We make teaching and hobby robots and sell them through school suppliers and model dealers.
They ask for a small walking humanoid for a tabletop, for lessons, dance routines and robot fights.

1. Volume: 500 a year, sold built or as a kit that a buyer assembles with hand tools.
2. Motion: 17 driven axes. It walks, squats, kicks, stands on either foot, moves its arms and turns its head.
3. Drive: each axis gives 1.47 N m at stall and at least 300 degrees a second unloaded. The structure must stand that stall torque.
4. Hands: each pushes or carries 50 g. They need not grip.
5. Size: upright with hanging arms, it fits our carry case's bay, 430 mm high, 300 wide and 150 deep. With battery it weighs at most 2 kg.
6. Power: 7.2 V nominal and half an hour of routines per charge. It charges from our 8.4 V, 1 A charger with a 5.5 x 2.1 mm barrel plug. The battery is changed without tools.
7. Control: it is programmed over our mini-B USB lead (plug grip 10.6 x 8.5 mm) with the drives off, and steered through our 2.4 GHz receiver module, 24 x 14 mm.
8. Stop: one switch within easy reach cuts all drives.
9. Use: indoors and dry, on tables and hard floors. It topples often, and a fall from standing must leave it able to walk.
10. Service: dealers want few spares, and a failed drive must be replaceable with hand tools.
11. Looks: a bright colour, and our pulse-line emblem on the chest, at least 60 mm wide, which cannot rub off.
12. Means: we have a small machine shop, printers and an assembly bench. Suppliers nearby mould plastics and rubber, cast, turn, mill, extrude, stamp, cut and fold metal, make circuit boards, and plate or paint.

The designer's answer:

**Spending seventeen axes**

The head takes one axis, which leaves sixteen. Six in each leg would let it turn on the spot, but then each arm has only two and no elbow. It also stacks another drive into each leg. I choose five per leg (hip roll, hip pitch, knee, ankle pitch, ankle roll) and three per arm (shoulder pitch, shoulder roll, elbow). The price is that the robot turns by scuffing its soles.

Dealers want few spares, so I look for one bought servo for every joint. A serial bus type of 40.5 x 20 x 40.5 mm and 56 g gives 1.47 N m at stall and 350 degrees a second, on 6 to 8.4 V. I count on 0.5 N m for holding. Seventeen weigh about 950 g, about half the mass allowed, so the rest must be light.

**One leg is the hard case**

The hip roll axes stand 68 mm apart. I allow 0.98 kg for trunk, head and arms, and 0.38 kg for the lifted leg. With the trunk upright, the standing hip carries 9.81 x (0.98 x 0.034 + 0.38 x 0.068) = 0.58 N m with both legs plumb. In a real stance I estimate 0.67. Both exceed 0.5. Larger hip servos would cure it, but they bring a second spare, second brackets and more weight. I keep one servo and make it a rule of motion: the trunk leans about 21 degrees over the standing leg and an arm reaches out on that side. I estimate that this keeps the hip under 0.5 N m, still to be tested.

About 15 N rests on the knee, so 0.5 N m lets the weight pass 33 mm from its axis. That limits how deep it can squat on one leg. An arm held straight out with 50 g needs 9.81 x (0.080 x 0.03 + 0.064 x 0.085 + 0.05 x 0.127) = 0.14 N m, which is easy.

The soles are 120 x 77 mm and reach 24 mm inward from the ankle, so they stand 20 mm apart. The weight has only 10 mm to move before it lies over one of them. There is no gyro, so it must move there before the other foot lifts.

**Forks of bent sheet**

A leg hung on the horn alone would put 17 N x 25 mm = 0.42 N m of tilt on the output bearings. I choose a servo with an idler disc on its back, and hold fourteen joints in a fork. The head and both shoulder pitch joints stay on the horn alone: a fork at the shoulder would have to reach into the trunk, and the head is light.

A fork, or yoke, is a U, 21 mm wide, with its web 23.5 mm from the axis. Two yokes bolted web to web at a right angle make a hip or an ankle with axes 47 mm apart. The pitch axes stand 9 mm forward of the roll axes.

Only the horn drives, so the whole stall torque twists one side of the web. For 1.5 mm sheet that is about 3.13 x 1470 / (21 x 1.5²) = 97 MPa in shear, against about 110 at yield for 5052-H32. In 1.2 mm it would be about 150, which fails. Through the first screw hole the figure nears 110, though there the neighbour's web is clamped on. 2 mm would be safer but adds a third to the mass of every yoke. I take 1.5 mm and test it at stall. The first hole has no margin but the clamped web's share, so if the test leaves a twist there, the yokes must go to 2 mm.

Moulded nylon is the real alternative. A glass-filled web of 2.5 mm, at a shear modulus near 3 GPa, would twist about twice as far as the aluminium one, and each shape needs its own mould. Laser cutting and a press brake need none, and suit 33 sheet pieces of twelve kinds per robot. A yellow powder coat gives the colour.

The process asks for some play. Yokes are 50.4 mm inside over discs 50 apart, for two coats of 0.06 mm and the brake's scatter, and the screws draw the legs in. Two holes in each screw circle are 2.3 mm and locate the joint; the others are 2.4. Deck, foot holders and soles are 2 mm, for five turns of M2 thread or a countersink. The hands are also 2 mm, but of 6061-T6, which bears 276/193 = 1.4 times as much. Its bend needs a radius of 6 mm.

**The trunk is a box round four servos**

Front and back frames screw to the hip and shoulder servos, and the hip servos space them 38 mm apart. A deck closes the top and carries the head on a 9 mm acetal neck. That leaves 15 mm under the turning head, where EN 71-1 asks for 12, so a finger there is not trapped. The chest plate stands on 12 mm posts with a lead behind it, and the emblem is a slit cut through it.

Between the hip servos there are 48 mm, and the battery goes there. Six AA nickel cells would give 7.2 V, but an 8.4 V charger is made for two lithium cells and never fills the six. Two high-drain 18650 cells of 2.8 Ah make a pack 38 mm wide. I estimate a mean draw of 4.6 A: half an hour takes 2.3 Ah, or 82 %. Hard work at 9.5 A through 0.06 ohm leaves 7.2 - 0.57 = 6.6 V.

Two releasable ties hold the pack, and its plug is reached from below the back cover. With plug and ties undone it slides out between the spread legs.

The control board lies on the back under a folded cover, with charge, battery and USB sockets facing down. Only the battery's is in the model yet. USB feeds the logic by itself. The main rocker switch is in the cover's top, behind the head. The receiver sits under the metal, so 31 mm of its aerial stands outside.

**Leads that cross moving joints**

A servo draws 1.5 A at stall and a bus plug takes 3 A, so no branch may feed more than two servos. Grouped by limb, that makes ten branches. The leads are 3 mm thick, and twelve small ties hold them between loops that give slack. The elbow leads are 120 mm long, to keep their bends gentle. Past about 85 degrees outward the elbow's lead touches the bracket's lip and bends tighter. The hip's lead also bends tighter than I like in the last 10 degrees of raising the thigh. Before release both leads need another way, or the joints a smaller range.

**Building and mending**

Yokes are bolted in pairs first, while their webs can be reached. Each leg is then built from the foot up. The front frame takes posts, pack and four servos, then back frame and deck close the box. Limbs, board, leads, cover and chest follow. In the limbs, the screws that hold the yokes' legs to servo discs have their heads outside, so a limb servo comes out with a screwdriver. At the hip pitch servo a cable tie must also be cut and replaced. A hip roll, shoulder pitch or head servo means opening the trunk.

**Against the brief**

1. Volume and kit: met. No piece needs its own press tool or mould, and it goes together with hand tools.
2. Motion: 17 axes, met. Walking, squatting, kicking and standing on one foot are to be tested, with the lean as a condition.
3. Drive: the servo is rated at 1.47 N m and 350 degrees a second, but at what voltage is to be asked of its maker. If at 8.4 V, it gives only about 1.47 x 7.2 / 8.4 = 1.26 N m here, and must change. With all seventeen stalled, 25.5 A pulls the supply to 5.7 V, under the servos' 6, so the controller must prevent that. The structure at stall, the yokes above all, is to be tested.
4. Hands: 50 g at 0.14 N m, under the 0.5 for holding, met.
5. Size: 385 mm high, 121 deep and about 220 wide over the arms, or up to about 270 where the loops of the elbow leads stand out, against 430, 150 and 300, met. Mass is estimated at 1.7 kg, to be weighed.
6. Power: 7.2 V and tool-free change, met, and two cells of 4.2 V suit the charger. The jack for its plug is still to be drawn. Half an hour is to be tested, since it rests on the mean draw.
7. Control: the receiver module, which plugs into the board, is met, and so is the room for the USB lead's grip. The USB socket, for programming with the drives off, is still to be drawn. An opening of 11.5 x 9.5 mm would leave only about 0.4 mm round the plug's grip once coated, and the cover's bends scatter by as much. So the opening is 12.5 x 10.5 mm, which leaves (12.5 - 10.6) / 2 - 0.06 = 0.89 mm at the tighter sides, twice the scatter.
8. Stop: met, since the rocker switch cuts the one supply of all ten branches. The servos have no brakes, so the robot sags when it is used.
9. Falls: to be tested. Hard falls may bend the hands, and the head and shoulders load their output bearings. If they give way, the hands need thicker sheet, and head and shoulders a guard. Coat and zinc suit dry rooms. Grip on tables and hard floors is to be tested too: coated soles that slip need rubber pads.
10. Service: one servo for all joints, changed with hand tools even in the trunk, met.
11. Looks: yellow, with an emblem 68 mm wide (60 asked) cut through the plate, met.
12. Means: cut and folded sheet, one turned piece, a circuit board and bought parts, all within reach of the suppliers named.

design.py (build123d, millimetres) builds the pieces and their assembly, and ends with product, the parts list, where each made piece names the folder of its shop programs. Its other words: bodies: what moves as one, the first standing still; joins: how the copies of a body hold; joints: a tree, each at 0 in the pose drawn; flexible: thin and springy; cables: drawn only; order: each copy with the way it comes from, and how far; show: about six seconds of the product at work; yearly: how many are made in a year; spec: the ratings, loads, sizes and flows of such a product; drives: what moves each axis; tools: tool points with their payload; balances: it walks, flies, swims or balances. Part 1 of 2:

FILE: design.py
"""17-axis tabletop humanoid: bus servos in brackets of bent aluminium sheet. It faces -y, so its right side is -x."""

from collections import defaultdict
from math import acos, cos, degrees, radians, tan

from build123d import *


# Sheet and holes; bends have an inside radius of one thickness, but for the hands
T = 1.5
THICK = 2  # soles, which are countersunk; foot holders and deck, which are tapped M2; hands, which take knocks
CORNER = 1.5
M2, M3 = 2, 3
M2_HOLE, M3_HOLE = 2.4, 3.4  # ISO 273 medium
M2_FIT = 2.3  # ISO 273 fine once it is coated: two screws in such holes locate and clock a joint, and their shanks back up its clamping
M2_WIDE = 2.6  # ISO 273 coarse, where holes meet across bends
FORK_PLAY = 0.4  # a fork is this much wider than what it straddles, for 0.12 of coat and the brake's scatter; its screws draw the legs in
THREAD_PITCH, ACROSS_FLATS, NUT_H, STUD = {M2: 0.4, M3: 0.5}, {M2: 4, M3: 5.5}, 1.6, 6
PAN_HEADS = {M2: (4, 1.6), M3: (5.6, 2.4)}  # ISO 7045: across, high
CENTRE_HOLE = 8  # passes the horn's centre screw
PITCH = 7  # screw circle of 14 on horn and idler, and the grid of holes in the servo's faces
DIAMOND = [(PITCH, 0), (0, PITCH), (-PITCH, 0), (0, -PITCH)]

# Bus servo, 40.5 x 20 x 40.5: z along the shaft toward the horn, x toward the motor end
SERVO_NOSE, SERVO_TAIL, SERVO_W = 10, 30.5, 20
FACE = 19  # middle plane to either mounting face
CASE_CORNER, LEAD_IN = 2, 0.5  # the chamfers of case, horn and idler lead them into a fork
NOSE_BEVEL = 4  # the gear cover slopes away from the horn
CASE_SEAMS = (9, -14.5)
COLLAR_D, HORN_COLLAR, IDLER_COLLAR = 18, 1.5, 1
DISC_D, HORN_T, IDLER_T = 20, 4, 4.5
DISC = 25  # middle plane to the outer face of horn or idler
SPLINE_D, BOSS_D = 5.9, 5
IDLER_FLOAT = 0.3  # on its boss
RECESS_D, RECESS = 7.6, 2.2  # the centre screws lie sunk in the discs
GRID = 21  # shaft to the middle of the grid of holes
TAP_DEPTH = 6
GRID_HOLES = [(GRID + i * PITCH, j * PITCH) for i in (-1, 0, 1) for j in (-1, 0, 1) if j or i > 0]  # none over the gear pins
THREE_SCREWS = [(GRID, PITCH), (GRID, -PITCH), (GRID + PITCH, 0)]
REAR_SCREWS = [(GRID + PITCH, PITCH), (GRID + PITCH, -PITCH)]
LOW_SCREWS = [(along, across) for along, across in GRID_HOLES if along <= GRID and across]  # a driver reaches these under the back cover
SOCKET_X, SOCKET_Z = 8, -10  # a bus socket in each side, near the idler

# Plugs: bus leads Molex 5264, 3 pins at 2.5; switch JST PH, 2 pins at 2; battery XT60, 2 pins at 7.2. They are drawn as keyed blocks
BUS_PLUG, SWITCH_PLUG, POWER_PLUG = (8.4, 3.4, 6.5), (4.4, 2, 6.5), (14, 5.8, 16)
SOCKET_H, POWER_SOCKET_L, POWER_PITCH = 6, 18.3, 7.2
PLUG_OUT, PLUG_KEY, SOCKET_WALL = 1, 0.5, 0.8
POWER_FLOOR = POWER_SOCKET_L - POWER_PLUG[2] / 2
PLUG_GRIP = 0.06
LEAD_D = 3  # a bus lead is three wires of 22 AWG in a spiral wrap that guards it at sheet edges, drawn round
LEAD_R = LEAD_D / 2
POWER_WIRE_D, THIN_WIRE_D = 3, 1.2  # 14 AWG; switch wires and aerial

# Lead ties: each passes through two holes and holds one or two leads on the sheet between them
STRAP_W, STRAP_T, STRAP_HEAD = 2.5, 1, (3.6, 5, 4.7)
STRAP_HOLE = 3
STRAP_HOLES = [(s * (LEAD_D + STRAP_T / 2), 0) for s in (-1, 1)]
HIP_STRAP, THIGH_STRAP, LIP_STRAP = 15.5, 19, 29  # from the servo's shaft: on the roll yoke's rear leg, round the hip pitch servo, on the end bracket's long lip
LEG_STRAP, ARM_STRAP = (45, 37.5), (50, 50)  # x on either side and z, outside and inside the back frame

# Yokes and links
YOKE_W = 21
YOKE = 23.5  # axis to the outside of the web
LINK = 60  # shoulder roll to elbow, and knee to ankle pitch
LIP, LONG_LIP = 7.5, 12  # the long one lies behind the shin and outside the arm
LIP_OUT = YOKE_W / 2 + 2 * T
FORK, CHEEK = DISC + FORK_PLAY / 2, FACE + FORK_PLAY / 2  # middle plane to the inside of a yoke, and of a bracket that holds a case
CROSS = 9  # the pitch axes of hip and ankle stand this far before the middle of the roll yoke
THIGH = 63
HIP_SERVO_TILT, KNEE_SERVO_TILT = 15, 45  # both servos lean forward from the line hip to knee
THIGH_TOP, THIGH_END, THIGH_HEEL, THIGH_FRONT, THIGH_SHOULDER = 24, 60.5, 50, 17, 11
THIGH_BROW = 26  # the web starts low: with the thigh raised 90 degrees, the hip's lead has 10 to the pitch yoke and 4 to the roll yoke

# Hand
HAND_ROOT, KNUCKLE, FINGER_L, FINGER_W, FINGER_ROOT, FINGER_BEND = 13, 36, 33, 7.5, 10, 22
HAND_RADIUS = 3 * THICK  # the hands are of hard sheet

# Foot: x outward from the ankle roll axis
ANKLE_H = 15
SOLE_L, SOLE_IN, SOLE_OUT = 120, 24, 53
RIM_H, RIM_LOW, RIM_DIP, RIM_RAMP = 12.5, 9, 22, 5
HOLDER_FROM, HOLDER_TO, HOLDER_TOP = 11, 31.5, 3.5
HOLDER_SCREWS = [(GRID - PITCH, -PITCH), (GRID, -PITCH), (GRID + PITCH, 0)]  # the first, beside the yoke
SOLE_SCREWS = [(x, y) for x in (15.5, 27) for y in (-11, 11)]
SINK_D = 4.5  # ISO 10642 M2

# Torso: origin between the hip roll axes
HIP_X = 34
SHOULDER_X, SHOULDER_Z = 91, 73
SIDE = SHOULDER_X - YOKE - DISC + FACE  # outer face of the shoulder servos
FRAME = FACE + T
DECK_Z, DECK_HALF, DECK_SKIRT = 96.5, 17, 11
DECK_SCREW_Y, DECK_SCREW_Z = 11, 89
DECK_PLAY = 0.3  # at each skirt and over the frames' top edges, for the coat and the bends
FRAME_LOW, FRAME_SEAM = 41, 0.5
FRAME_WAIST = [(56, FRAME_LOW), (50.5, 34), (49.5, 24), (44, 5)]
HIP_CLEAR, SHOULDER_CLEAR = 12.5, 10.5
HIP_WINDOW_W, HIP_WINDOW_TOP = 7, 24.5
FRONT_TAB, BACK_TAB = -6, -12
SIDE_SCREWS = [GRID - PITCH, GRID + PITCH]
FRONT_WINDOWS = [(36, 56, 18, 30), (0, 38, 44, 12), (0, 78, 44, 22)]  # x on either side, z, width, height: for the shoulders' lead, the ties and lightness
BACK_WINDOWS = [(41, 66, 28, 18), (0, 61, 42, 56), (0, 14, 34, 26)]  # for the leads of arms and shoulders, lightness, and the battery's plug and ties
HEAD_Y, NECK_H, NECK_CHAMFER = 4, 9, 0.3  # the neck lies behind the chest's edge

# Chest plate
CHEST_POST = 12
CHEST_Y = FRAME + CHEST_POST + T
CHEST_HALF, WING = 51, 11
CHEST_LOW, CHEST_TIP, CHEST_TIP_HALF = 36.5, 19, 4
NOTCH_HALF, NOTCH_DEPTH = 23, 8.5
CHEST_SCREWS = [(-37.5, 88), (37.5, 88), (0, 27)]
PULSE_Z, PULSE_W = 66, 1.2
PULSE = [(-33.5, 0), (-10.5, 0), (-6, 8), (4.5, -9), (9.5, 0), (33.5, 0)]

# Battery: two 18650 cells abreast under their protection board. Unplugged under the back cover and with its ties let go, it slides out between the spread legs
PACK_W, PACK_D, PACK_L, PACK_LOW = 38, 19.5, 72, -12  # the last is the height of its lower end
PAD, PAD_SEATS, PAD_SQUEEZED = (14, 6, 25), [(8, 0), (52, 90)], 4.4  # they keep the cells well off the chest post's screw; seats: z and turn
PACK_FRONT, PACK_TOP = PAD_SQUEEZED - FACE, PACK_LOW + PACK_L
TIE_X, TIE_W, TIE_T, TIE_HEAD = 10, 3.6, 1.2, (6.2, 4.6, 6.4)
TIE_LOW, TIE_OUT = 2.5, 44  # where a tie passes through the front frame, besides at the pack's top
TIE_HEAD_Z, POWER_LEAD_Z = 16, 5  # behind the back frame's lower window

# Control board on the back: u to the right as seen from behind, v up, from its middle
BOARD_W, BOARD_H, BOARD_T, BOARD_Z, BOARD_CORNER = 88, 60, 1.6, 57.5, 2
BOARD_HOLES, BOARD_HOLE_D = [(u, v) for u in (-35, 35) for v in (-22.5, 22.5)], 3.2
BOARD_POST, COVER_POST = 10, 25
BOARD_Y = FRAME + BOARD_POST
BUS_U, BUS_ROW = 37, 7.5  # a column of sockets at each side
BUS_COLUMNS = {1: ("right hip", "right shin", "right foot", "shoulders", "right arm"), -1: ("left hip", "left shin", "left foot", "head", "left arm")}
BUS_SOCKETS = {branch: (s * BUS_U, row * BUS_ROW) for s, column in BUS_COLUMNS.items() for row, branch in enumerate(column, -2)}
SWITCH_SOCKET, RECEIVER_AT = (14.5, 10), (2, 20)
RECEIVER, RECEIVER_H, HEADER_PITCH = (14, 24, 1), 11, 2.54
PORTS = {"charge": (-24, 5.8, 10.5, 12.5), "battery": (2, 4.2, 17, 9.5), "usb": (23, 2, 12.5, 10.5)}  # u, height over the board, opening; the last takes a mini-B plug's 10.6 x 8.5 grip
PORT_V = -BOARD_H / 2 - 1  # the sockets' mouths
POWER_PINS, POWER_PIN_HOLE = [(PORTS["battery"][0] + s * POWER_PITCH / 2, PORT_V + 16.4) for s in (1, -1)], 2.7  # XT60PW: minus, plus

COVER_Y = BOARD_Y + BOARD_T + COVER_POST + T
COVER_HALF, COVER_FACET, COVER_LOW, COVER_GAP = 44, 17, 25.5, 0.5
COVER_RELIEF, FLOOR_GAP = 4, 2  # the floor stands off the hip servos' screws
ARCH_X, ARCH_W, ARCH_Y = 47, 15, 37  # leg leads
NECK_SLOT_X, NECK_SLOT_W = 25, 10  # head lead
SWITCH_AT, AERIAL_AT, AERIAL_L = (-18, 45), (2, 45), 31  # in the cover's top; a quarter wave of the aerial stands outside
GROMMET_HOLE, GROMMET_BORE, GROMMET_D, GROMMET_LIP = 5, 3, 8, 1.5

# Main switch: a rocker that snaps into the cover's top
SWITCH_L, SWITCH_W, SWITCH_RIM, SWITCH_DEPTH, SWITCH_TILT = 21, 15, 2, 12.5, 10
SWITCH_CUT_L, SWITCH_CUT_W, SWITCH_PANEL_MIN, SWITCH_PANEL_MAX = 19.2, 13, 0.8, 2.5
SWITCH_TAB_W, SWITCH_TAB_L, SWITCH_TABS = 4.8, 7.5, (0, 7)

LIMITS = {"head yaw": (-90, 90), "shoulder pitch": (-100, 100), "shoulder roll": (-10, 160), "elbow": (-100, 100), "hip roll": (-10, 60),
          "hip pitch": (-45, 90), "knee": (0, 110), "ankle pitch": (-60, 60), "ankle roll": (-30, 30)}
HEAD_YAW = 23
POSE = {"right": {"shoulder pitch": -5, "shoulder roll": 40, "elbow": 89, "hip roll": 5.5, "hip pitch": 13.5, "knee": 36.5},
        "left": {"shoulder pitch": 6, "shoulder roll": 39, "elbow": 78, "hip roll": 9.5, "hip pitch": 3}}
CLEAR_FIRST = {"hip roll": ("shoulder roll", 90), "shoulder roll": ("elbow", 0)}
STALL_TORQUE, RATED_TORQUE, SPEED = 1.47, 0.5, 350

ORIGIN, UP, DOWN, FRONT, BACK = (0, 0, 0), (0, 0, 1), (0, 0, -1), (0, -1, 0), (0, 1, 0)
ON_BASE, FROM_TOP = (Align.CENTER, Align.CENTER, Align.MIN), (Align.CENTER, Align.CENTER, Align.MAX)

# In the thigh channel: x along the hip servo, y forward
KNEE_SEAT = Rot(0, 0, -HIP_SERVO_TILT) * Pos(THIGH, 0) * Rot(0, 0, 180 - KNEE_SERVO_TILT)

# The faces that the lead ties lie on; the leads run along y
ON_REAR_LEG = Plane((HIP_STRAP, 0, -FORK - T), x_dir=(0, 1, 0), z_dir=DOWN)
ON_LONG_LIP = Plane((LIP_STRAP, LIP_OUT, 0), x_dir=UP, z_dir=BACK)
ON_BACK_FRAME = [plane for s in (-1, 1) for plane in (Plane((s * LEG_STRAP[0], -FRAME, LEG_STRAP[1]), x_dir=(s, 0, 0), z_dir=FRONT),
                                                      Plane((s * ARM_STRAP[0], -FACE, ARM_STRAP[1]), x_dir=(-s, 0, 0), z_dir=BACK))]


# ---------------------------------------------------------------- sheet pieces
def bent_section(plane, outside, t=T, inner=None):
    """Section of a bent sheet, from the corners of its outer face, which turn left."""
    outer = (inner or t) + t
    points = [Vector(*p) for p in outside]
    normals = [(b - a).normalized().rotate(Axis.Z, 90) for a, b in zip(points, points[1:])]
    with BuildSketch(plane) as section:
        with BuildLine():
            for radius in (outer, outer - t):
                here = points[0] + normals[0] * (outer - radius)
                for corner, m, n in zip(points[1:], normals, normals[1:]):
                    centre = corner + (m + n) * (outer / (1 + m.dot(n)))
                    Line(here, centre - m * radius)
                    here = ThreePointArc(*(centre - v * radius for v in (m, (m + n).normalized(), n))) @ 1
                Line(here, points[-1] + normals[-1] * (outer - radius))
            for end in (0, -1):
                Line(points[end], points[end] + normals[end] * t)
        make_face()
    return section.sketch


def mirrored(half):
    """A whole outline from its right half, listed from below."""
    return [*half, *((-x, y) for x, y in reversed(half))]


def corners(part, where, t=T):
    """The edges across the sheet's thickness whose middle passes the test."""
    return [e for e in part.edges().filter_by(GeomType.LINE) if abs(e.length - t) < 0.01 and where(e.center())]


def screw_circle():
    """The holes round a horn's centre; the two on y locate the piece."""
    with BuildSketch() as holes:
        Circle(CENTRE_HOLE / 2)
        for x, y in DIAMOND:
            with Locations((x, y)):
                Circle((M2_FIT if y else M2_HOLE) / 2)
    return holes.sketch


def strap_holes(plane):
    with BuildSketch(plane) as holes:
        with Locations(*STRAP_HOLES):
            Circle(STRAP_HOLE / 2)
    return holes.sketch


def round_ended_channel(centre, half, web, pattern=0, turn=0):
    """A U whose legs end round about x = centre; legs and web carry the servo's screw circle, the web at z = pattern and turned."""
    tip = centre - YOKE_W / 2
    with BuildPart() as channel:
        extrude(bent_section(Plane.XZ, [(tip, -half - T), (web, -half - T), (web, half + T), (tip, half + T)]), amount=YOKE_W / 2, both=True)
        with BuildSketch():
            with Locations((centre, 0)):
                Circle(YOKE_W / 2)
                Rectangle(web, YOKE_W, align=(Align.MIN, Align.CENTER))
                add(screw_circle(), mode=Mode.SUBTRACT)
        extrude(amount=half + T, both=True, mode=Mode.INTERSECT)
        with BuildSketch(Plane.YZ.offset(web)):
            with Locations((0, pattern)):
                add(screw_circle(), rotation=turn)
        extrude(amount=-T, mode=Mode.SUBTRACT)
    return channel.part


def make_yoke():
    return round_ended_channel(0, FORK, YOKE)


def make_roll_yoke():
    """Its web's locating holes lie across, to meet those of the yoke that crosses it."""
    with BuildPart() as yoke:
        add(round_ended_channel(0, FORK, YOKE, CROSS, 90))
        extrude(strap_holes(ON_REAR_LEG), amount=-T, mode=Mode.SUBTRACT)
    return yoke.part


def make_end_bracket():
    """Grips a servo's motor end; two lips hide the nuts under its web, and the longer one takes a lead tie."""
    web = LINK - YOKE
    with BuildPart() as bracket:
        add(round_ended_channel(GRID, CHEEK, web))
        for s, length in ((-1, LIP), (1, LONG_LIP)):
            lip = [(web, s * (PITCH + M2)), (web, s * LIP_OUT), (web - length, s * LIP_OUT)]
            extrude(bent_section(Plane.XY, lip[::s]), amount=FACE - 2 * T, both=True)
            fillet(corners(bracket.part, lambda p: abs(p.X - web + length) < 0.1 and s * p.Y > YOKE_W / 2), CORNER / 2)
        extrude(strap_holes(ON_LONG_LIP), amount=-T, mode=Mode.SUBTRACT)
    return bracket.part


def make_thigh_channel():
    rear, half = -YOKE_W / 2, CHEEK + T
    with BuildPart() as thigh:
        extrude(bent_section(Plane.YZ.offset(THIGH_TOP), [(rear, -half), (THIGH_FRONT, -half), (THIGH_FRONT, half), (rear, half)]), amount=THIGH_END - THIGH_TOP, dir=(1, 0, 0))
        with BuildSketch() as cheek:
            Polygon((THIGH_TOP, rear), (THIGH_HEEL, rear), (THIGH_END, THIGH_SHOULDER), (THIGH_END, THIGH_FRONT), (THIGH_BROW, THIGH_FRONT),
                    (THIGH_BROW, THIGH_SHOULDER + T), (THIGH_TOP, THIGH_SHOULDER - T), align=None)
            fillet(cheek.vertices().group_by(Axis.Y)[0], 2 * CORNER)
            with Locations(*REAR_SCREWS):
                Circle(M2_FIT / 2, mode=Mode.SUBTRACT)
            with Locations(KNEE_SEAT):  # one of these is drilled after bending, so they take more play
                with Locations(*REAR_SCREWS):
                    Circle(M2_HOLE / 2, mode=Mode.SUBTRACT)
        extrude(amount=half, both=True, mode=Mode.INTERSECT)
    return thigh.part


def make_hand_plate():
    """Lies on a servo's face; its two fingers bend toward the servo's middle plane."""
    outside = FACE + THICK
    fingers = Plane((KNUCKLE, 0, outside)).rotated((0, FINGER_BEND, 0))
    stub = fingers.from_local_coords((FINGER_ROOT / 2, 0))
    gap = YOKE_W - 2 * FINGER_W
    with BuildPart() as hand:
        extrude(bent_section(Plane.XZ, [(stub.X, stub.Z), (KNUCKLE, outside), (HAND_ROOT, outside)], THICK, HAND_RADIUS), amount=YOKE_W / 2, both=True)
        with BuildSketch(fingers) as outline:
            with Locations((FINGER_ROOT / 2, 0)):
                Rectangle(FINGER_L - FINGER_ROOT / 2, YOKE_W, align=(Align.MIN, Align.CENTER))
            with Locations((FINGER_L, 0)):
                RectangleRounded(2 * (FINGER_L - FINGER_ROOT), gap, CORNER, mode=Mode.SUBTRACT)
            fillet(outline.vertices().group_by(Axis.X)[-1], 2 * CORNER)
        extrude(amount=-THICK)
        with BuildSketch(Plane.XY.offset(outside)):
            with Locations(*THREE_SCREWS, *REAR_SCREWS):
                Circle(M2_HOLE / 2)
        extrude(amount=-THICK, mode=Mode.SUBTRACT)
        fillet(corners(hand.part, lambda p: p.X < HAND_ROOT + 0.1, THICK), CORNER)
    return hand.part


def make_foot_holder():
    floor, half = THICK - ANKLE_H, CHEEK + THICK
    with BuildPart() as holder:
        extrude(bent_section(Plane.YZ.offset(HOLDER_FROM), [(-half, HOLDER_TOP), (-half, floor), (half, floor), (half, HOLDER_TOP)], THICK), amount=HOLDER_TO - HOLDER_FROM, dir=(1, 0, 0))
        fillet(corners(holder.part, lambda p: p.Z > HOLDER_TOP - 0.1, THICK), CORNER)
        with BuildSketch(Plane.XZ):
            with Locations(*HOLDER_SCREWS):
                Circle(M2_FIT / 2)
        extrude(amount=half, both=True, mode=Mode.SUBTRACT)
        with BuildSketch(Plane.XY.offset(floor)):
            with Locations(*SOLE_SCREWS):
                Circle(M2 / 2)  # tapped M2
        extrude(amount=THICK, mode=Mode.SUBTRACT)
    return holder.part


def make_sole():
    """The same for both feet: its turned-up rims dip beside the ankle."""
    with BuildPart() as sole:
        extrude(bent_section(Plane.XZ, [(-SOLE_IN, RIM_H), (-SOLE_IN, 0), (SOLE_OUT, 0), (SOLE_OUT, RIM_H)], THICK), amount=SOLE_L / 2, both=True)
        with BuildSketch(Plane.YZ) as rim:
            Polygon(*mirrored([(SOLE_L / 2, 0), (SOLE_L / 2, RIM_LOW - THICK), (SOLE_L / 2 - RIM_RAMP, RIM_H), (RIM_DIP + RIM_RAMP, RIM_H), (RIM_DIP, RIM_LOW)]), align=None)
            fillet(rim.vertices().filter_by(lambda v: v.Y > 0), 2 * CORNER)
        extrude(amount=SOLE_OUT, both=True, mode=Mode.INTERSECT)
        with Locations(*[Location((x, y, 0), (180, 0, 0)) for x, y in SOLE_SCREWS]):
            CounterSinkHole(M2_HOLE / 2, SINK_D / 2, THICK, counter_sink_angle=90)
    return sole.part


def frame_plate(tab):
    """What front and back frame share: drawn as the front one, with flanges that reach to the middle of the shoulder servos."""
    top, out, tab_half = DECK_Z - THICK - DECK_PLAY, SIDE + T, HIP_X - HIP_CLEAR
    with BuildPart() as frame:
        extrude(bent_section(Plane.XY.offset(tab), [(-out, -FRAME_SEAM), (-out, -FRAME), (out, -FRAME), (out, -FRAME_SEAM)]), amount=top - tab, dir=UP)
        with BuildSketch(Plane.XZ) as outline:
            Polygon(*mirrored([(tab_half, tab), (tab_half, 0), (HIP_X, 0), *reversed(FRAME_WAIST), (out, FRAME_LOW), (out, top)]), align=None)
            with Locations((-HIP_X, 0), (HIP_X, 0)):
                Circle(HIP_CLEAR, mode=Mode.SUBTRACT)
                Rectangle(HIP_WINDOW_W, HIP_WINDOW_TOP, align=(Align.CENTER, Align.MIN), mode=Mode.SUBTRACT)
            fillet(outline.vertices().filter_by(lambda v: v.Y < PITCH * 1.5 and abs(v.Y) > 0.1), CORNER / 2)
            with Locations((-HIP_X, 0), (HIP_X, 0)):
                with Locations(*[(across, along) for along, across in GRID_HOLES]):
                    Circle(M2_HOLE / 2, mode=Mode.SUBTRACT)
        extrude(amount=FRAME, mode=Mode.INTERSECT)
        with BuildSketch(Plane.YZ):
            with Locations((0, SHOULDER_Z)):
                Circle(SHOULDER_CLEAR)
            with Locations(*[(-PITCH, SHOULDER_Z - along) for along in SIDE_SCREWS]):
                Circle(M2_HOLE / 2)
            with Locations((-DECK_SCREW_Y, DECK_SCREW_Z)):
                Circle(M2_WIDE / 2)
        extrude(amount=out, both=True, mode=Mode.SUBTRACT)
    return frame.part


def make_front_frame():
    with BuildPart() as frame:
        add(frame_plate(FRONT_TAB))
        with BuildSketch(Plane.XZ.offset(FACE)):
            with Locations(*CHEST_SCREWS):
                Circle(M2_HOLE / 2)
            for x, z, width, height in FRONT_WINDOWS:
                with Locations((-x, z), (x, z)):
                    RectangleRounded(width, height, 2 * CORNER)
            with Locations(*[(x, z) for x in (-TIE_X, TIE_X) for z in (TIE_LOW, PACK_TOP)]):
                Rectangle(TIE_W + 1, TIE_T + 1, align=(Align.CENTER, Align.MIN))
        extrude(amount=T, mode=Mode.SUBTRACT)
    return frame.part


def make_back_frame():
    """Drawn like the front frame, and turned round when it is fitted."""
    with BuildPart() as frame:
        add(frame_plate(BACK_TAB))
        with BuildSketch(Plane.XZ.offset(FACE)):
            with Locations(*[(u, BOARD_Z + v) for u, v in BOARD_HOLES]):
                Circle(M3_HOLE / 2)
            for x, z, width, height in BACK_WINDOWS:
                with Locations((-x, z), (x, z)):
                    RectangleRounded(width, height, 2 * CORNER)
        extrude(amount=T, mode=Mode.SUBTRACT)
        for plane in ON_BACK_FRAME:
            extrude(strap_holes(plane), amount=-T, mode=Mode.SUBTRACT)
    return frame.part


def make_deck():
    skirt = SIDE - DECK_PLAY
    low, half, nose = DECK_Z - DECK_SKIRT, skirt - 2 * THICK - T, CHEST_Y - T - COVER_GAP
    bevel = half - (CHEST_HALF - T)  # follows the chest's wings
    with BuildPart() as deck:
        extrude(bent_section(Plane.XZ, [(skirt, low), (skirt, DECK_Z), (-skirt, DECK_Z), (-skirt, low)], THICK), amount=DECK_HALF, both=True)
        fillet(corners(deck.part, lambda p: p.Z < low + 0.1, THICK), CORNER)
        with BuildSketch(Plane.XY.offset(DECK_Z)):
            Polygon(*mirrored([(half - bevel, -nose), (half, bevel - nose), (half, FRAME)]), align=None)
        extrude(amount=-THICK)
        with BuildSketch(Plane.XY.offset(DECK_Z)):
            with Locations((0, HEAD_Y)):
                add(screw_circle())
        extrude(amount=-THICK, mode=Mode.SUBTRACT)
        with BuildSketch(Plane.YZ):
            with Locations((-DECK_SCREW_Y, DECK_SCREW_Z), (DECK_SCREW_Y, DECK_SCREW_Z)):
                Circle(M2 / 2)  # tapped M2
        extrude(amount=SIDE, both=True, mode=Mode.SUBTRACT)
    return deck.part


def make_chest_plate():
    tip, flat = CHEST_HALF + WING, CHEST_HALF - 2 * T
    with BuildPart() as chest:
        extrude(bent_section(Plane.XY.offset(CHEST_LOW), [(-tip, WING - CHEST_Y), (-CHEST_HALF, -CHEST_Y), (CHEST_HALF, -CHEST_Y), (tip, WING - CHEST_Y)]), amount=DECK_Z - CHEST_LOW, dir=UP)
        fillet(corners(chest.part, lambda p: abs(p.X) > tip - T), 2 * CORNER)
        with BuildSketch(Plane.XZ.offset(CHEST_Y)):
            Polygon(*mirrored([(CHEST_TIP_HALF, CHEST_TIP), (flat, CHEST_LOW)]), align=None)
        extrude(amount=-T)
        with BuildSketch(Plane.XZ.offset(CHEST_Y)):
            Polygon((0, DECK_Z - NOTCH_DEPTH), (NOTCH_HALF, DECK_Z), (-NOTCH_HALF, DECK_Z), align=None)
            with Locations(*CHEST_SCREWS):
                Circle(M2_HOLE / 2)
            for a, b in zip(PULSE, PULSE[1:]):  # the pulse line is a slit
                with Locations((0, PULSE_Z)):
                    SlotCenterPoint((Vector(a) + Vector(b)) / 2, b, PULSE_W)
        extrude(amount=-T, mode=Mode.SUBTRACT)
    return chest.part


def make_back_cover():
    """A hood over the board: sides folded twice, top and floor once, with the ports in its floor and switch and aerial in its top."""
    side, rim, fold = COVER_HALF + COVER_FACET, FRAME + COVER_GAP, COVER_HALF - 2 * T
    profile = [(side, rim), (side, COVER_Y - COVER_FACET), (COVER_HALF, COVER_Y)]
    skirt = [*profile[:2], (COVER_HALF + COVER_RELIEF, COVER_Y - COVER_RELIEF)]
    height = DECK_Z - COVER_LOW
    with BuildPart() as cover:
        extrude(bent_section(Plane.YZ, [(rim, COVER_LOW), (COVER_Y, COVER_LOW), (COVER_Y, DECK_Z), (rim, DECK_Z)]), amount=side, both=True)
        with BuildSketch():
            Polygon(*mirrored([*skirt, (fold, COVER_Y - COVER_RELIEF), (fold, COVER_Y)]), align=None)
        extrude(amount=DECK_Z, mode=Mode.INTERSECT)
        extrude(bent_section(Plane.XY.offset(COVER_LOW + 2 * T), mirrored(profile)), amount=height - 4 * T, dir=UP)
        for points in (skirt, mirrored(skirt)[3:]):
            extrude(bent_section(Plane.XY.offset(COVER_LOW + T + COVER_GAP), points), amount=height - 2 * (T + COVER_GAP), dir=UP)
        with BuildSketch(Plane.XY.offset(COVER_LOW)):
            for u, over, width, depth in PORTS.values():
                with Locations((-u, BOARD_Y + BOARD_T + over)):
                    Rectangle(width, depth)
            with Locations((-ARCH_X, rim), (ARCH_X, rim)):
                SlotCenterToCenter(2 * (ARCH_Y - rim), ARCH_W, rotation=90)
            with Locations((0, rim)):
                Rectangle(2 * ARCH_X, 2 * FLOOR_GAP)
        extrude(amount=T, mode=Mode.SUBTRACT)
        with BuildSketch(Plane.XY.offset(DECK_Z)):
            with Locations((NECK_SLOT_X, rim)):
                SlotCenterToCenter(2 * (ARCH_Y - rim), NECK_SLOT_W, rotation=90)
            with Locations(SWITCH_AT):
                Rectangle(SWITCH_CUT_L, SWITCH_CUT_W)
            with Locations(AERIAL_AT):
                Circle(GROMMET_HOLE / 2)
        extrude(amount=-T, mode=Mode.SUBTRACT)
        with BuildSketch(Plane.XZ.offset(-COVER_Y)):
            with Locations(*[(u, BOARD_Z + v) for u, v in BOARD_HOLES]):
                Circle(M3_HOLE / 2)
        extrude(amount=T, mode=Mode.SUBTRACT)
    return cover.part


# ---------------------------------------------------------------- other made pieces
def make_neck():
    with BuildPart() as neck:
        Cylinder(DISC_D / 2, NECK_H, align=ON_BASE)
        chamfer(neck.edges().filter_by(GeomType.CIRCLE), NECK_CHAMFER)
        Hole(CENTRE_HOLE / 2)
        with Locations(*DIAMOND):
            Hole(M2_HOLE / 2)
    return neck.part


def make_control_board():
    with BuildPart() as board:
        with BuildSketch():
            RectangleRounded(BOARD_W, BOARD_H, BOARD_CORNER)
            with Locations(*BOARD_HOLES):
                Circle(BOARD_HOLE_D / 2, mode=Mode.SUBTRACT)
            with Locations(*POWER_PINS):
                Circle(POWER_PIN_HOLE / 2, mode=Mode.SUBTRACT)
        extrude(amount=BOARD_T)
    return board.part


# ---------------------------------------------------------------- bought pieces
def plug_section(plane, size):
    """A plug seen end on, with the rib that keys it."""
    with BuildSketch(plane) as section:
        Rectangle(size[0], size[1])
        with Locations((0, size[1] / 2)):
            Rectangle(4 * PLUG_KEY, 2 * PLUG_KEY)
    return section.sketch


def cross_recess(plane, d):
    with BuildSketch(plane) as recess:
        Rectangle(d, d / 4)
        Rectangle(d / 4, d)
    return recess.sketch


def socket_floor(side):
    """The floor of the servo's socket on that side, looking out."""
    return Plane((SOCKET_X, side * (SERVO_W / 2 + PLUG_OUT - BUS_PLUG[2]), SOCKET_Z), x_dir=(-side, 0, 0), z_dir=(0, side, 0))


def make_servo_case():
    length, middle = SERVO_NOSE + SERVO_TAIL, (SERVO_TAIL - SERVO_NOSE) / 2
    with BuildPart() as case:
        with BuildSketch():
            with Locations((middle, 0)):
                RectangleRounded(length, SERVO_W, CASE_CORNER)
        extrude(amount=FACE, both=True)
        chamfer(case.edges().group_by(Axis.Z)[0] + case.edges().group_by(Axis.Z)[-1], LEAD_IN)
        with BuildSketch(Plane.YZ):
            start = SERVO_W / 2 + LEAD_IN / 2
            Polygon((start, FACE), (start + NOSE_BEVEL, FACE - NOSE_BEVEL), (start + NOSE_BEVEL, FACE), align=None)
        revolve(axis=Axis.Z, revolution_arc=180, mode=Mode.SUBTRACT)
        with BuildSketch(*[Plane.XY.offset(z) for z in CASE_SEAMS]):  # seams of gear cover, middle and bottom
            with Locations((middle, 0)):
                Rectangle(length + 1, SERVO_W + 1)
                RectangleRounded(length - 0.6, SERVO_W - 0.6, CASE_CORNER - 0.3, mode=Mode.SUBTRACT)
        extrude(amount=0.3, mode=Mode.SUBTRACT)
        with Locations((0, 0, FACE)):
            Cylinder(COLLAR_D / 2, HORN_COLLAR, align=ON_BASE)
            Cylinder(SPLINE_D / 2 + 0.03, 2 * TAP_DEPTH, mode=Mode.SUBTRACT)  # the output's bearings
        with Locations((0, 0, -FACE)):
            Cylinder(COLLAR_D / 2, IDLER_COLLAR, align=FROM_TOP)
            Cylinder(BOSS_D / 2 + 1, DISC - IDLER_T - FACE - IDLER_FLOAT, align=FROM_TOP)
            Cylinder(BOSS_D / 2, DISC - RECESS - FACE - 0.1, align=FROM_TOP)
        with BuildSketch(Plane.XY.offset(-FACE), Plane.XY.offset(FACE - TAP_DEPTH)):
            with Locations(*GRID_HOLES):
                Circle(M2 / 2)
        extrude(amount=TAP_DEPTH, mode=Mode.SUBTRACT)
        for side in (-1, 1):
            extrude(plug_section(socket_floor(side), BUS_PLUG), amount=BUS_PLUG[2], mode=Mode.SUBTRACT)
    return case.part


def make_servo_output():
    """Splined shaft with its horn and centre screw."""
    with BuildPart() as output:
        with Locations((0, 0, DISC)):
            Cylinder(SPLINE_D / 2, DISC - FACE + TAP_DEPTH, align=FROM_TOP)
            Cylinder(DISC_D / 2, HORN_T, align=FROM_TOP)
            chamfer(output.edges().group_by(Axis.Z)[-1], LEAD_IN)
            Hole(RECESS_D / 2, RECESS)
            with Locations(*DIAMOND):
                Hole(M2 / 2, HORN_T)
        with Locations((0, 0, DISC - RECESS)):
            Cylinder(SPLINE_D / 2 - 0.15, RECESS - 0.2, align=ON_BASE)
        extrude(cross_recess(Plane.XY.offset(DISC), M3), amount=-1.4, mode=Mode.SUBTRACT)
    return output.part


def make_servo_idler():
    with BuildPart() as idler:
        with BuildSketch(Plane.XY.offset(-DISC)):
            Circle(DISC_D / 2)
            Circle(BOSS_D / 2 + 0.03, mode=Mode.SUBTRACT)
            with Locations(*DIAMOND):
                Circle(M2 / 2, mode=Mode.SUBTRACT)
        extrude(amount=IDLER_T)
        chamfer(idler.faces().sort_by(Axis.Z)[0].outer_wire().edges(), LEAD_IN)
        with Locations((0, 0, -DISC)):
            Cylinder(RECESS_D / 2, RECESS, align=ON_BASE, mode=Mode.SUBTRACT)
        with Locations((0, 0, RECESS - DISC)):  # the screw that keeps it on the boss stands still with the case; its head is drawn here
            Cylinder(BOSS_D / 2 + 0.7, RECESS - 0.4, align=FROM_TOP)
        extrude(cross_recess(Plane.XY.offset(0.4 - DISC), M3), amount=1, mode=Mode.SUBTRACT)
    return idler.part


def make_plug(size):
    with BuildPart() as plug:
        extrude(plug_section(Plane.XY, (size[0], size[1] + PLUG_GRIP)), amount=size[2])
    return plug.part


def make_socket(size, height=SOCKET_H, floor=PLUG_OUT):
    """Board header for a plug of that size; it stands on z = 0, and its pins in the board are left out"""
    with BuildPart() as socket:
        Box(size[0] + 2 * SOCKET_WALL, size[1] + 2 * (SOCKET_WALL + PLUG_KEY), height, align=ON_BASE)
        extrude(plug_section(Plane.XY.offset(floor), size), amount=size[2], mode=Mode.SUBTRACT)
    return socket.part


def make_receiver():
    width, length, thickness = RECEIVER
    with BuildPart() as receiver:
        Box(4 * HEADER_PITCH, HEADER_PITCH, RECEIVER_H, align=ON_BASE)  # header in its socket
        with Locations((0, length / 2 - 2, RECEIVER_H)):
            Box(width, length, thickness, align=ON_BASE)
            Box(width - 3, length / 2, 3 * thickness, align=ON_BASE)  # shield can
    return receiver.part


def make_battery():
    with BuildPart() as battery:
        with BuildSketch():
            SlotOverall(PACK_W, PACK_D)
        extrude(amount=PACK_L)
        fillet(battery.edges().filter_by(Plane.XY), 1)
    return battery.part


def make_pad():
    with BuildPart() as pad:
        Box(*PAD)
    return pad.part


def tie_band(plane, bundle, width, thickness):
    """A cable tie's band, drawn tight round the corners of what it holds."""
    with BuildPart() as band:
        with BuildSketch(plane):
            inside = Polygon(*bundle, align=None)
            offset(amount=thickness)
            add(inside, mode=Mode.SUBTRACT)
        extrude(amount=width / 2, both=True)
    return band.part


def make_tie():
    """Runs round the pack and weaves through the front frame, so that it draws both ends onto the pads. It stays there when the pack is changed."""
    back = PACK_FRONT + PACK_D
    with BuildPart() as tie:
        add(tie_band(Plane.YZ, [(back, PACK_LOW), (back, PACK_TOP), (-FRAME, PACK_TOP), (-FRAME, TIE_OUT), (PACK_FRONT, TIE_OUT),
                                (PACK_FRONT, TIE_LOW), (-FRAME, TIE_LOW), (-FRAME, FRONT_TAB), (PACK_FRONT, PACK_LOW)], TIE_W, TIE_T))
        with Locations((0, back + TIE_HEAD[1] / 2, TIE_HEAD_Z)):
            Box(*TIE_HEAD)
    return tie.part


def make_lead_tie():
    """The sheet lies under z = 0, and the leads run over it along y."""
    out, along, across = STRAP_HEAD
    with BuildPart() as tie:
        add(tie_band(Plane.XZ, [(-LEAD_D, -T), (LEAD_D, -T), (LEAD_D, LEAD_D), (-LEAD_D, LEAD_D)], STRAP_W, STRAP_T))
        with Locations((LEAD_D + out / 2, 0, 0)):
            Box(out, across, along, align=ON_BASE)
    return tie.part


def make_thigh_tie():
    """Runs round a servo, and holds two leads on its -y side."""
    flank = SERVO_W / 2
    with BuildPart() as tie:
        add(tie_band(Plane.YZ, [(flank, -FACE), (flank, FACE), (-flank, FACE), (-flank - LEAD_D, LEAD_D), (-flank - LEAD_D, -LEAD_D), (-flank, -FACE)], STRAP_W, STRAP_T))
        with Locations(Location((0, -flank - LEAD_D - STRAP_HEAD[0] / 2, 0), (0, 0, 90))):
            Box(STRAP_HEAD[0], STRAP_HEAD[2], STRAP_HEAD[1])
    return tie.part


def make_grommet():
    """The sheet lies under z = 0."""
    with BuildPart() as grommet:
        with Locations((0, 0, GROMMET_LIP / 2), (0, 0, -T - GROMMET_LIP / 2)):
            Cylinder(GROMMET_D / 2, GROMMET_LIP)
        fillet(grommet.edges().filter_by(GeomType.CIRCLE), 0.4 * GROMMET_LIP)
        Cylinder(GROMMET_HOLE / 2, T, align=FROM_TOP)
        Hole(GROMMET_BORE / 2)
    return grommet.part


def make_switch_housing():
    """Its rim stands on z = 0."""
    with BuildPart() as housing:
        with Locations((0, 0, SWITCH_RIM / 2)):
            Box(SWITCH_L, SWITCH_W, SWITCH_RIM)
        fillet(housing.edges().filter_by(Axis.Z), 1)
        chamfer(housing.faces().sort_by(Axis.Z)[-1].edges(), 0.5)
        with Locations((0, 0, -SWITCH_DEPTH / 2)):
            Box(SWITCH_CUT_L - 0.3, SWITCH_CUT_W - 0.3, SWITCH_DEPTH)
        with BuildSketch(Plane.XZ):  # snap wedges at both ends; their slopes take every panel thickness
            end = SWITCH_CUT_L / 2 - 0.2
            Polygon((end, -SWITCH_PANEL_MIN), (end + 0.75, -SWITCH_PANEL_MAX - 0.4), (end, -SWITCH_DEPTH * 0.65), align=None)
            mirror(about=Plane.YZ)
        extrude(amount=SWITCH_CUT_W * 0.22, both=True)
        with Locations((0, 0, -2.5 - SWITCH_L / 10)):  # well for the rocker
            Box(SWITCH_CUT_L - 2.3, SWITCH_CUT_W - 1.7, SWITCH_L, align=ON_BASE, mode=Mode.SUBTRACT)
        with Locations(Location((0, 0, SWITCH_RIM / 2), (90, 0, 0))):
            Cylinder(0.65, SWITCH_CUT_W - 0.8, mode=Mode.SUBTRACT)  # the rocker's pivots snap in here
        with Locations(*[(x, 0, -SWITCH_DEPTH - SWITCH_TAB_L / 2) for x in SWITCH_TABS]):
            Box(0.8, SWITCH_TAB_W, SWITCH_TAB_L)
        with Locations(*[Location((x, 0, -SWITCH_DEPTH - SWITCH_TAB_L * 0.6), (0, 90, 0)) for x in SWITCH_TABS]):
            Cylinder(SWITCH_TAB_W / 7, 2, mode=Mode.SUBTRACT)
    return housing.part


def make_switch_rocker():
    r, slope = SWITCH_CUT_L / 2 - 1.3, tan(radians(SWITCH_TILT))
    top = SWITCH_RIM / 2 + 0.3  # height of the V's bottom above the pivot
    with BuildPart() as level:
        with BuildSketch(Plane.XZ):
            Circle(r)
            Polygon((0, top), (r, top + r * slope), (r, -2), (-r, -2), (-r, top + r * slope), align=None, mode=Mode.INTERSECT)
        extrude(amount=SWITCH_CUT_W / 2 - 1, both=True)
        with Locations(Location((0, 0, 0), (90, 0, 0))):
            Cylinder(0.6, SWITCH_CUT_W - 0.9)
        with BuildSketch(Plane(Location((0.55 * r, 0, top + 0.55 * r * slope), (0, -SWITCH_TILT, 0)))):
            Rectangle(r * 0.4, 0.6)  # I: on
        extrude(amount=-0.2, mode=Mode.SUBTRACT)
        with BuildSketch(Plane(Location((-0.55 * r, 0, top + 0.55 * r * slope), (0, SWITCH_TILT, 0)))):
            Circle(r * 0.2)  # O: off
            Circle(r * 0.2 - 0.5, mode=Mode.SUBTRACT)
        extrude(amount=-0.2, mode=Mode.SUBTRACT)
    with BuildPart() as rocker:  # off, its O end pressed
        with Locations(Location((0, 0, SWITCH_RIM / 2), (0, -SWITCH_TILT, 0))):
            add(level.part)
    return rocker.part


def make_pan_screw(d, length):
    across, high = PAN_HEADS[d]
    with BuildPart() as screw:
        with BuildSketch(Plane.XZ):
            Polygon((0, -length), (0.38 * d, -length), (d / 2, 0.12 * d - length), (d / 2, 0), (across / 2, 0), (across / 2, 0.45 * high), (0.3 * across, high), (0, high), align=None)
        revolve(axis=Axis.Z)
        extrude(cross_recess(Plane.XY.offset(high), d), amount=-0.6 * high, mode=Mode.SUBTRACT)
    return screw.part


def make_sunk_screw(length=4):
    """ISO 10642 M2."""
    with BuildPart() as screw:
        with BuildSketch(Plane.XZ):
            Polygon((0, -length), (0.8, -length), (M2 / 2, 0.2 - length), (M2 / 2, (M2 - SINK_D) / 2), (SINK_D / 2, 0), (0, 0), align=None)
        revolve(axis=Axis.Z)
        with BuildSketch():
            RegularPolygon(0.65, 6, major_radius=False)
        extrude(amount=-0.8, mode=Mode.SUBTRACT)
    return screw.part


def make_hexagon(d, length, stud=0):
    """A nut or a standoff, on z = 0; one with a stud is tapped as deep as the stud is long."""
    flats, pitch = ACROSS_FLATS[d], THREAD_PITCH[d]
    with BuildPart() as hexagon:
        Cylinder(0.59 * flats, length, align=ON_BASE)
        chamfer(hexagon.edges().filter_by(GeomType.CIRCLE), 0.08 * flats)
        with BuildSketch():
            RegularPolygon(flats / 2, 6, major_radius=False, rotation=30 * (length > d))
        extrude(amount=length, mode=Mode.INTERSECT)
        with Locations((0, 0, length)):
            Cylinder(d / 2, stud or length, align=FROM_TOP, mode=Mode.SUBTRACT)
        if stud:
            Cylinder(d / 2 - 0.65 * pitch, 1.5 * pitch, align=FROM_TOP)  # undercut
            with Locations((0, 0, -1.5 * pitch)):
                Cylinder(d / 2, stud - 1.5 * pitch, align=FROM_TOP)
            chamfer(hexagon.edges().group_by(Axis.Z)[0], 0.6 * pitch)
    return hexagon.part


# ---------------------------------------------------------------- where each copy stands, and the order of assembly
places, bodies = defaultdict(list), defaultdict(list, torso=[])
joints, drives, joins, cables, order, tools = [], [], [], [], [], []
LONG_SCREW, SHORT_SCREW = "Screw M2x6", "Screw M2x5"  # two diameters or more in plastics, one and a half in metal
FLIP = Rot(180, 0, 0)


def seat(origin, x_dir, z_dir):
    return Plane(origin, x_dir=x_dir, z_dir=z_dir).location


def point(frame, p=ORIGIN):
    return [round(c, 3) for c in (frame * Pos(*p)).position]


def way(frame, v):
    return [round(c, 5) for c in ((frame * Pos(*v)).position - frame.position).normalized()]


def copy(piece, body, place):
    places[piece].append(place)
    bodies[body].append(f"{piece}-{len(places[piece])}")
    return bodies[body][-1]


def first(*names):
    return {"put": list(names)}


def put(names, frame, side, travel):
    return {"put": names, "from": way(frame, side), "travel": travel}


def group(name, steps):
    order.append({"group": name, "steps": steps})
    return f"@{name}"


def screws(piece, body, face, spots, travel=8):
    """One step: screws that bear on the plane z = 0 of face."""
    return put([copy(piece, body, face * Pos(*spot)) for spot in spots], face, UP, travel)


def both_sides(piece, body, frame, height, spots):
    return [screws(piece, body, frame * Pos(0, 0, height), spots), screws(piece, body, frame * FLIP * Pos(0, 0, height), [(x, -y) for x, y in spots])]


def web_inside(yoke, pattern=0):
    return yoke * seat((YOKE - T, 0, pattern), UP, (-1, 0, 0))


def bolt_webs(body, yoke, pattern=0):
    """Four screws from inside the yoke through two webs, and their nuts."""
    face = web_inside(yoke, pattern)
    return [screws(LONG_SCREW, body, face, DIAMOND), screws("Nut M2", body, face * FLIP * Pos(0, 0, 2 * T), DIAMOND, 4)]


def servo(side, kind, on, moves, case, horn, sense, idler=True):
    """A driven joint. sense: 1 if its angle counts right-handed about the horn's z. Returns the servo's copies."""
    name, angle = f"{side} {kind}".strip(), POSE[side][kind] if side else HEAD_YAW
    case_body, horn_body = (on, moves) if moves.split()[-1] in ("shoulder", "hip", "shin", "ankle") else (moves, on)
    unit = [copy("Servo case", case_body, case), copy("Servo output", horn_body, horn)]
    joints.append({"name": name, "type": "hinge", "on": on, "moves": moves, "at": point(horn, (0, 0, 0 if idler else FACE)), "axis": way(horn, (0, 0, sense)),
                   "range": [round(limit - angle, 1) for limit in LIMITS[kind]]})
    if kind in CLEAR_FIRST:
        other, to = CLEAR_FIRST[kind]
        joints[-1]["after"] = {f"{side} {other}": to - POSE[side][other]}
    drives.append({"joint": name, "by": unit[::1 if case_body == on else -1], "rated": RATED_TORQUE, "peak": STALL_TORQUE, "speed": SPEED, "brake": False})
    return [*unit, copy("Servo idler", horn_body, horn)] if idler else unit


def servo_end(body, unit, case, frame, toward, further=None):
    """Plugs the socket that looks toward that side of frame, and gives the end of its lead."""
    side = 1 if Vector(way(case, (0, 1, 0))).dot(Vector(way(frame, toward))) > 0 else -1
    return plug_end(body, unit[0], case * socket_floor(side).location, torso_plugs if body == "torso" else last_plugs, further=further)


def plug_end(body, socket, floor, steps, piece="Bus plug", size=BUS_PLUG, further=None):
    """further: the rest of the plug's way out, where it sits deep."""
    name = copy(piece, body, floor)
    joins.append([name, socket, "press"])
    steps.append({"put": [name], "path": [[round(c * size[2], 3) for c in way(floor, UP)], further]} if further else put([name], floor, UP, size[2]))
    return body, floor, (0, 0, size[2]), UP


def on_the_board(piece, place):
    on_board.append(copy(piece, "torso", place))
    return on_board[-1]


def board_end(branch):
    place = BOARD * Pos(*BUS_SOCKETS[branch], BOARD_T)
    return plug_end("torso", on_the_board("Bus socket", place), place * Pos(0, 0, PLUG_OUT), last_plugs)


def tie(body, held, place, piece="Lead tie"):
    lead_ties.append(copy(piece, body, place))
    joins.append([lead_ties[-1], held, "tie"])


def lead(start, between, end, d=LEAD_D, colour="black"):
    """A lead out of one plug, through (body, frame, point, direction) stations, into another."""
    stations = [start, *between, (*end[:3], tuple(-c for c in end[3]))]
    cables.append({"d": d, "finish": f"{colour} plastic", "through": [[body, point(frame, p), way(frame, v)] for body, frame, p, v in stations]})


def route(frames, s, stations):
    """Stations given for the left side, for the side s."""
    return [(*frames[name], (s * p[0], *p[1:]), (s * v[0], *v[1:])) for name, p, v in stations]


def link(body, unit, case, yoke, tied):
    """Upper arm or shin: an end bracket on a servo, web to web with a yoke. tied: the side on which its lead runs."""
    place = case if Vector(way(case, BACK)).dot(Vector(tied)) > 0 else case * FLIP
    bracket = copy("End bracket", body, place)
    tie(body, bracket, place * ON_LONG_LIP.location)
    return group(body, [first(bracket), put([copy("Yoke", body, yoke)], yoke, (-1, 0, 0), 10), *bolt_webs(body, yoke),
                        put(unit, case, (-1, 0, 0), 25), *both_sides(LONG_SCREW, body, case, CHEEK + T, THREE_SCREWS)])


def cross(body, roll_yoke, pitch_yoke, tied=False):
    """Hip or ankle: two yokes, web to web at a right angle."""
    yoke = copy("Roll yoke", body, roll_yoke)
    if tied:
        tie(body, yoke, roll_yoke * ON_REAR_LEG.location)
    return group(body, [first(yoke), put([copy("Yoke", body, pitch_yoke)], pitch_yoke, (-1, 0, 0), 10), *bolt_webs(body, roll_yoke, CROSS)])


def yoke_screws(body, yoke):
    """Into the metal horn, then into the plastic idler."""
    return [screws(piece, body, side * Pos(0, 0, FORK + T), DIAMOND) for piece, side in ((SHORT_SCREW, yoke), (LONG_SCREW, yoke * FLIP))]


right, left = POSE["right"], POSE["left"]
LEG_DROP = (4 * YOKE + THIGH * cos(radians(right["hip pitch"])) + LINK * cos(radians(right["knee"] - right["hip pitch"]))) * cos(radians(right["hip roll"]))
left["knee"] = left["hip pitch"] + degrees(acos((LEG_DROP / cos(radians(left["hip roll"])) - 4 * YOKE - THIGH * cos(radians(left["hip pitch"]))) / LINK))
for pose in POSE.values():
    pose["ankle pitch"], pose["ankle roll"] = pose["knee"] - pose["hip pitch"], pose["hip roll"]
TORSO = Pos(0, 0, ANKLE_H + LEG_DROP)
IN_TORSO = {"torso": ("torso", TORSO)}
BOARD = TORSO * seat((0, BOARD_Y, BOARD_Z), (-1, 0, 0), BACK)

on_board, torso_servos, torso_plugs, limb_steps, last_plugs, lead_ties, shoulder_servos = [], [], [], [], [], [], []


def build_leg(side, s):
    pose, out = POSE[side], (s, 0, 0)
    hip, thigh, shin, ankle, foot = (f"{side} {name}" for name in ("hip", "thigh", "shin", "ankle", "foot"))
    at_hip = TORSO * Pos(s * HIP_X, 0, 0) * Rot(0, -s * pose["hip roll"], 0)
    at_thigh = at_hip * Pos(0, -CROSS, -2 * YOKE) * Rot(-pose["hip pitch"], 0, 0)
    at_shin = at_thigh * Pos(0, 0, -THIGH) * Rot(pose["knee"], 0, 0)
    at_ankle = at_shin * Pos(0, 0, -LINK) * Rot(-pose["ankle pitch"], 0, 0)
    at_foot = at_ankle * Pos(0, CROSS, -2 * YOKE) * Rot(0, s * pose["ankle roll"], 0)

    # Roll servos turn their horns forward, pitch servos outward
    cases = [TORSO * seat((s * HIP_X, 0, 0), UP, FRONT), at_thigh * Rot(-HIP_SERVO_TILT, 0, 0) * seat(ORIGIN, DOWN, out),
             at_thigh * Pos(0, 0, -THIGH) * Rot(KNEE_SERVO_TILT, 0, 0) * seat(ORIGIN, UP, out), at_shin * seat((0, 0, -LINK), UP, out), at_foot * seat(ORIGIN, out, FRONT)]
    yokes = [at_hip * seat(ORIGIN, DOWN, FRONT), at_hip * seat((0, -CROSS, -2 * YOKE), UP, out), at_shin * seat(ORIGIN, DOWN, out),
             at_ankle * seat(ORIGIN, DOWN, out), at_ankle * seat((0, CROSS, -2 * YOKE), UP, FRONT)]
    chain = zip(("hip roll", "hip pitch", "knee", "ankle pitch", "ankle roll"), ("torso", hip, thigh, shin, ankle), (hip, thigh, shin, ankle, foot), cases, yokes, (s, -s, s, -s, -s))
    units = [servo(side, *row) for row in chain]
    torso_servos.append(units[0])

    holder = at_foot * seat(ORIGIN, out, UP)
    sole = holder * Pos(0, 0, -ANKLE_H)
    foot_group = group(foot, [first(copy("Sole", foot, sole)), put([copy("Foot holder", foot, holder)], holder, UP, 15),
                              screws("Sole screw", foot, sole * FLIP, SOLE_SCREWS), put(units[4], holder, UP, 25),
                              *both_sides(LONG_SCREW, foot, holder * Rot(90, 0, 0), CHEEK + THICK, HOLDER_SCREWS)])
    channel = at_thigh * Rot(-HIP_SERVO_TILT, 0, 0) * seat(ORIGIN, DOWN, (-1, 0, 0))
    thigh_group = group(thigh, [first(copy("Thigh channel", thigh, channel)), put(units[1], cases[1], (-1, 0, 0), 20), *both_sides(LONG_SCREW, thigh, cases[1], CHEEK + T, REAR_SCREWS),
                                put(units[2], cases[2], (-1, 0, 0), 35), *both_sides(LONG_SCREW, thigh, cases[2], CHEEK + T, REAR_SCREWS)])
    tie(thigh, units[1][0], channel * Pos(THIGH_STRAP, 0, 0), "Thigh tie")
    ankle_group, shin_group, hip_group = cross(ankle, yokes[4], yokes[3]), link(shin, units[3], cases[3], yokes[2], BACK), cross(hip, yokes[0], yokes[1], tied=True)
    leg = group(f"{side} leg", [first(foot_group), put([ankle_group], at_ankle, UP, 30), *yoke_screws(ankle, yokes[4]),
                                put([shin_group], at_ankle, UP, 30), *yoke_screws(ankle, yokes[3]), put([thigh_group], at_shin, UP, 30), *yoke_screws(shin, yokes[2]),
                                put([hip_group], at_hip, UP, 30), *yoke_screws(hip, yokes[1])])
    limb_steps.extend([put([leg], at_hip, DOWN, 30), *yoke_screws(hip, yokes[0])])

    frames = {"torso": ("torso", TORSO), "hip": (hip, at_hip), "thigh": (thigh, at_thigh), "hip servo": (thigh, at_thigh * Rot(-HIP_SERVO_TILT, 0, 0)),
              "shin": (shin, at_shin), "ankle": (ankle, at_ankle)}
    lead(board_end(hip), route(frames, s, BOARD_TO_HIP), servo_end("torso", units[0], cases[0], TORSO, out, [s * 30, 0, 0]))
    lead(servo_end("torso", units[0], cases[0], TORSO, (-s, 0, 0), [0, 0, -45]), route(frames, s, ROUND_HIP), servo_end(thigh, units[1], cases[1], at_thigh, FRONT, [0, -30, 0]))
    lead(board_end(shin), route(frames, s, BOARD_TO_KNEE), servo_end(thigh, units[2], cases[2], at_thigh, BACK))
    lead(servo_end(thigh, units[2], cases[2], at_thigh, FRONT), route(frames, s, BEFORE_SHIN), servo_end(shin, units[3], cases[3], at_shin, FRONT))
    lead(board_end(foot), route(frames, s, BOARD_TO_FOOT), servo_end(foot, units[4], cases[4], at_foot, UP))


def build_arm(side, s):
    pose, out, inward = POSE[side], (s, 0, 0), (-s, 0, 0)
    shoulder, upper, fore = f"{side} shoulder", f"{side} upper arm", f"{side} forearm"
    at_shoulder = TORSO * Pos(s * SHOULDER_X, 0, SHOULDER_Z) * Rot(-pose["shoulder pitch"], 0, 0)
    at_upper = at_shoulder * Rot(0, -s * pose["shoulder roll"], 0)
    at_fore = at_upper * Pos(0, 0, -LINK) * Rot(0, s * pose["elbow"], 0)

    cases = [TORSO * seat((s * (SIDE - FACE), 0, SHOULDER_Z), DOWN, out), at_upper * seat(ORIGIN, DOWN, FRONT), at_fore * seat(ORIGIN, DOWN, FRONT)]
    horns = [at_shoulder * seat((-s * (YOKE + DISC), 0, 0), DOWN, out), at_shoulder * seat(ORIGIN, inward, FRONT), at_upper * seat((0, 0, -LINK), UP, FRONT)]
    units = [servo(side, "shoulder pitch", "torso", shoulder, cases[0], horns[0], -s, idler=False),
             servo(side, "shoulder roll", shoulder, upper, cases[1], horns[1], s), servo(side, "elbow", upper, fore, cases[2], horns[2], -s)]
    torso_servos.append(units[0])

    plates = [copy("Hand plate", fore, cases[2]), copy("Hand plate", fore, cases[2] * FLIP)]
    front_screws, back_screws = both_sides(LONG_SCREW, fore, cases[2], FACE + THICK, THREE_SCREWS)
    fore_group = group(fore, [first(*units[2]), put(plates[:1], cases[2], UP, 15), front_screws, put(plates[1:], cases[2], DOWN, 15), back_screws])
    upper_group = link(upper, units[1], cases[1], horns[2], out)
    arm = group(f"{side} arm", [first(upper_group), put([fore_group], at_upper, DOWN, 30), *yoke_screws(upper, horns[2])])
    limb_steps.extend([put([copy("Yoke", shoulder, horns[1])], TORSO, out, 10), screws(SHORT_SCREW, shoulder, web_inside(horns[1]), DIAMOND),
                       put([arm], TORSO, out, 40), *yoke_screws(shoulder, horns[1])])
    tools.append({"on": plates[0], "at": point(cases[2], (KNUCKLE + FINGER_L * cos(radians(FINGER_BEND)), 0, 0)), "payload_kg": 0.05})

    frames = {"torso": ("torso", TORSO), "upper arm": (upper, at_upper)}
    shoulder_servos.append((units[0], cases[0]))
    lead(board_end(f"{side} arm"), route(frames, s, BOARD_TO_ARM), servo_end(upper, units[1], cases[1], at_upper, inward))
    lead(servo_end(upper, units[1], cases[1], at_upper, out), route(frames, s, ARM_TO_TIE + ROUND_ELBOW[side]), servo_end(fore, units[2], cases[2], at_fore, out))


def build_head():
    """The head is a servo upside down, with its horn screwed through the neck to the deck."""
    neck = TORSO * Pos(0, HEAD_Y, DECK_Z)
    at_head = neck * Pos(0, 0, NECK_H + DISC) * Rot(0, 0, HEAD_YAW)
    case = at_head * seat(ORIGIN, FRONT, DOWN)
    unit = servo("", "head yaw", "torso", "head", case, neck * seat((0, 0, NECK_H + DISC), FRONT, DOWN), -1, idler=False)
    lead(board_end("head"), route(IN_TORSO, 1, BOARD_TO_HEAD), servo_end("head", unit, case, at_head, (1, 0, 0)))
    return group("deck", [first(copy("Deck", "torso", TORSO)), put([copy("Neck", "torso", neck)], TORSO, UP, 10), put(unit, TORSO, UP, 10),
                          screws("Screw M2x14", "torso", neck * FLIP * Pos(0, 0, THICK), DIAMOND, 16)])


def build_cover():
    """The back cover with the main switch, drawn on, and the aerial's grommet."""
    top = TORSO * Pos(0, 0, DECK_Z)
    switch = top * Pos(*SWITCH_AT)
    pivot = switch * Pos(0, 0, SWITCH_RIM / 2)
    cover, grommet = copy("Back cover", "torso", TORSO), copy("Grommet", "torso", top * Pos(*AERIAL_AT))
    unit = [copy("Switch housing", "torso", switch), copy("Switch rocker", "rocker", pivot * Rot(0, 2 * SWITCH_TILT, 0) * Pos(0, 0, -SWITCH_RIM / 2))]
    joins.append([unit[0], cover, "snap"])
    joints.append({"name": "main switch", "type": "hinge", "on": "torso", "moves": "rocker", "at": point(pivot), "axis": list(BACK), "range": [-2 * SWITCH_TILT, 0], "holds_by": unit})

    socket = BOARD * Pos(*SWITCH_SOCKET, BOARD_T)
    _, plug, *_ = plug_end("torso", on_the_board("Switch socket", socket), socket * Pos(0, 0, PLUG_OUT), last_plugs, "Switch plug", SWITCH_PLUG)
    for tab, pin in zip(SWITCH_TABS, (1, -1)):
        loop = [("torso", TORSO, (-SWITCH_SOCKET[0] - pin, y, z), toward) for y, z, toward in SWITCH_LOOP]
        lead(("torso", switch, (tab, 0, -SWITCH_DEPTH - SWITCH_TAB_L), DOWN), loop, ("torso", plug, (pin, 0, SWITCH_PLUG[2]), UP), THIN_WIRE_D, "red")
    lead(("torso", TORSO, (*AERIAL_AT, BOARD_Z + RECEIVER_AT[1] + RECEIVER[0] / 2 - 1.5), UP), [], ("torso", top, (*AERIAL_AT, AERIAL_L), DOWN), THIN_WIRE_D)
    return group("cover", [first(cover), put(unit, TORSO, UP, 25), put([grommet], TORSO, UP, 10)])
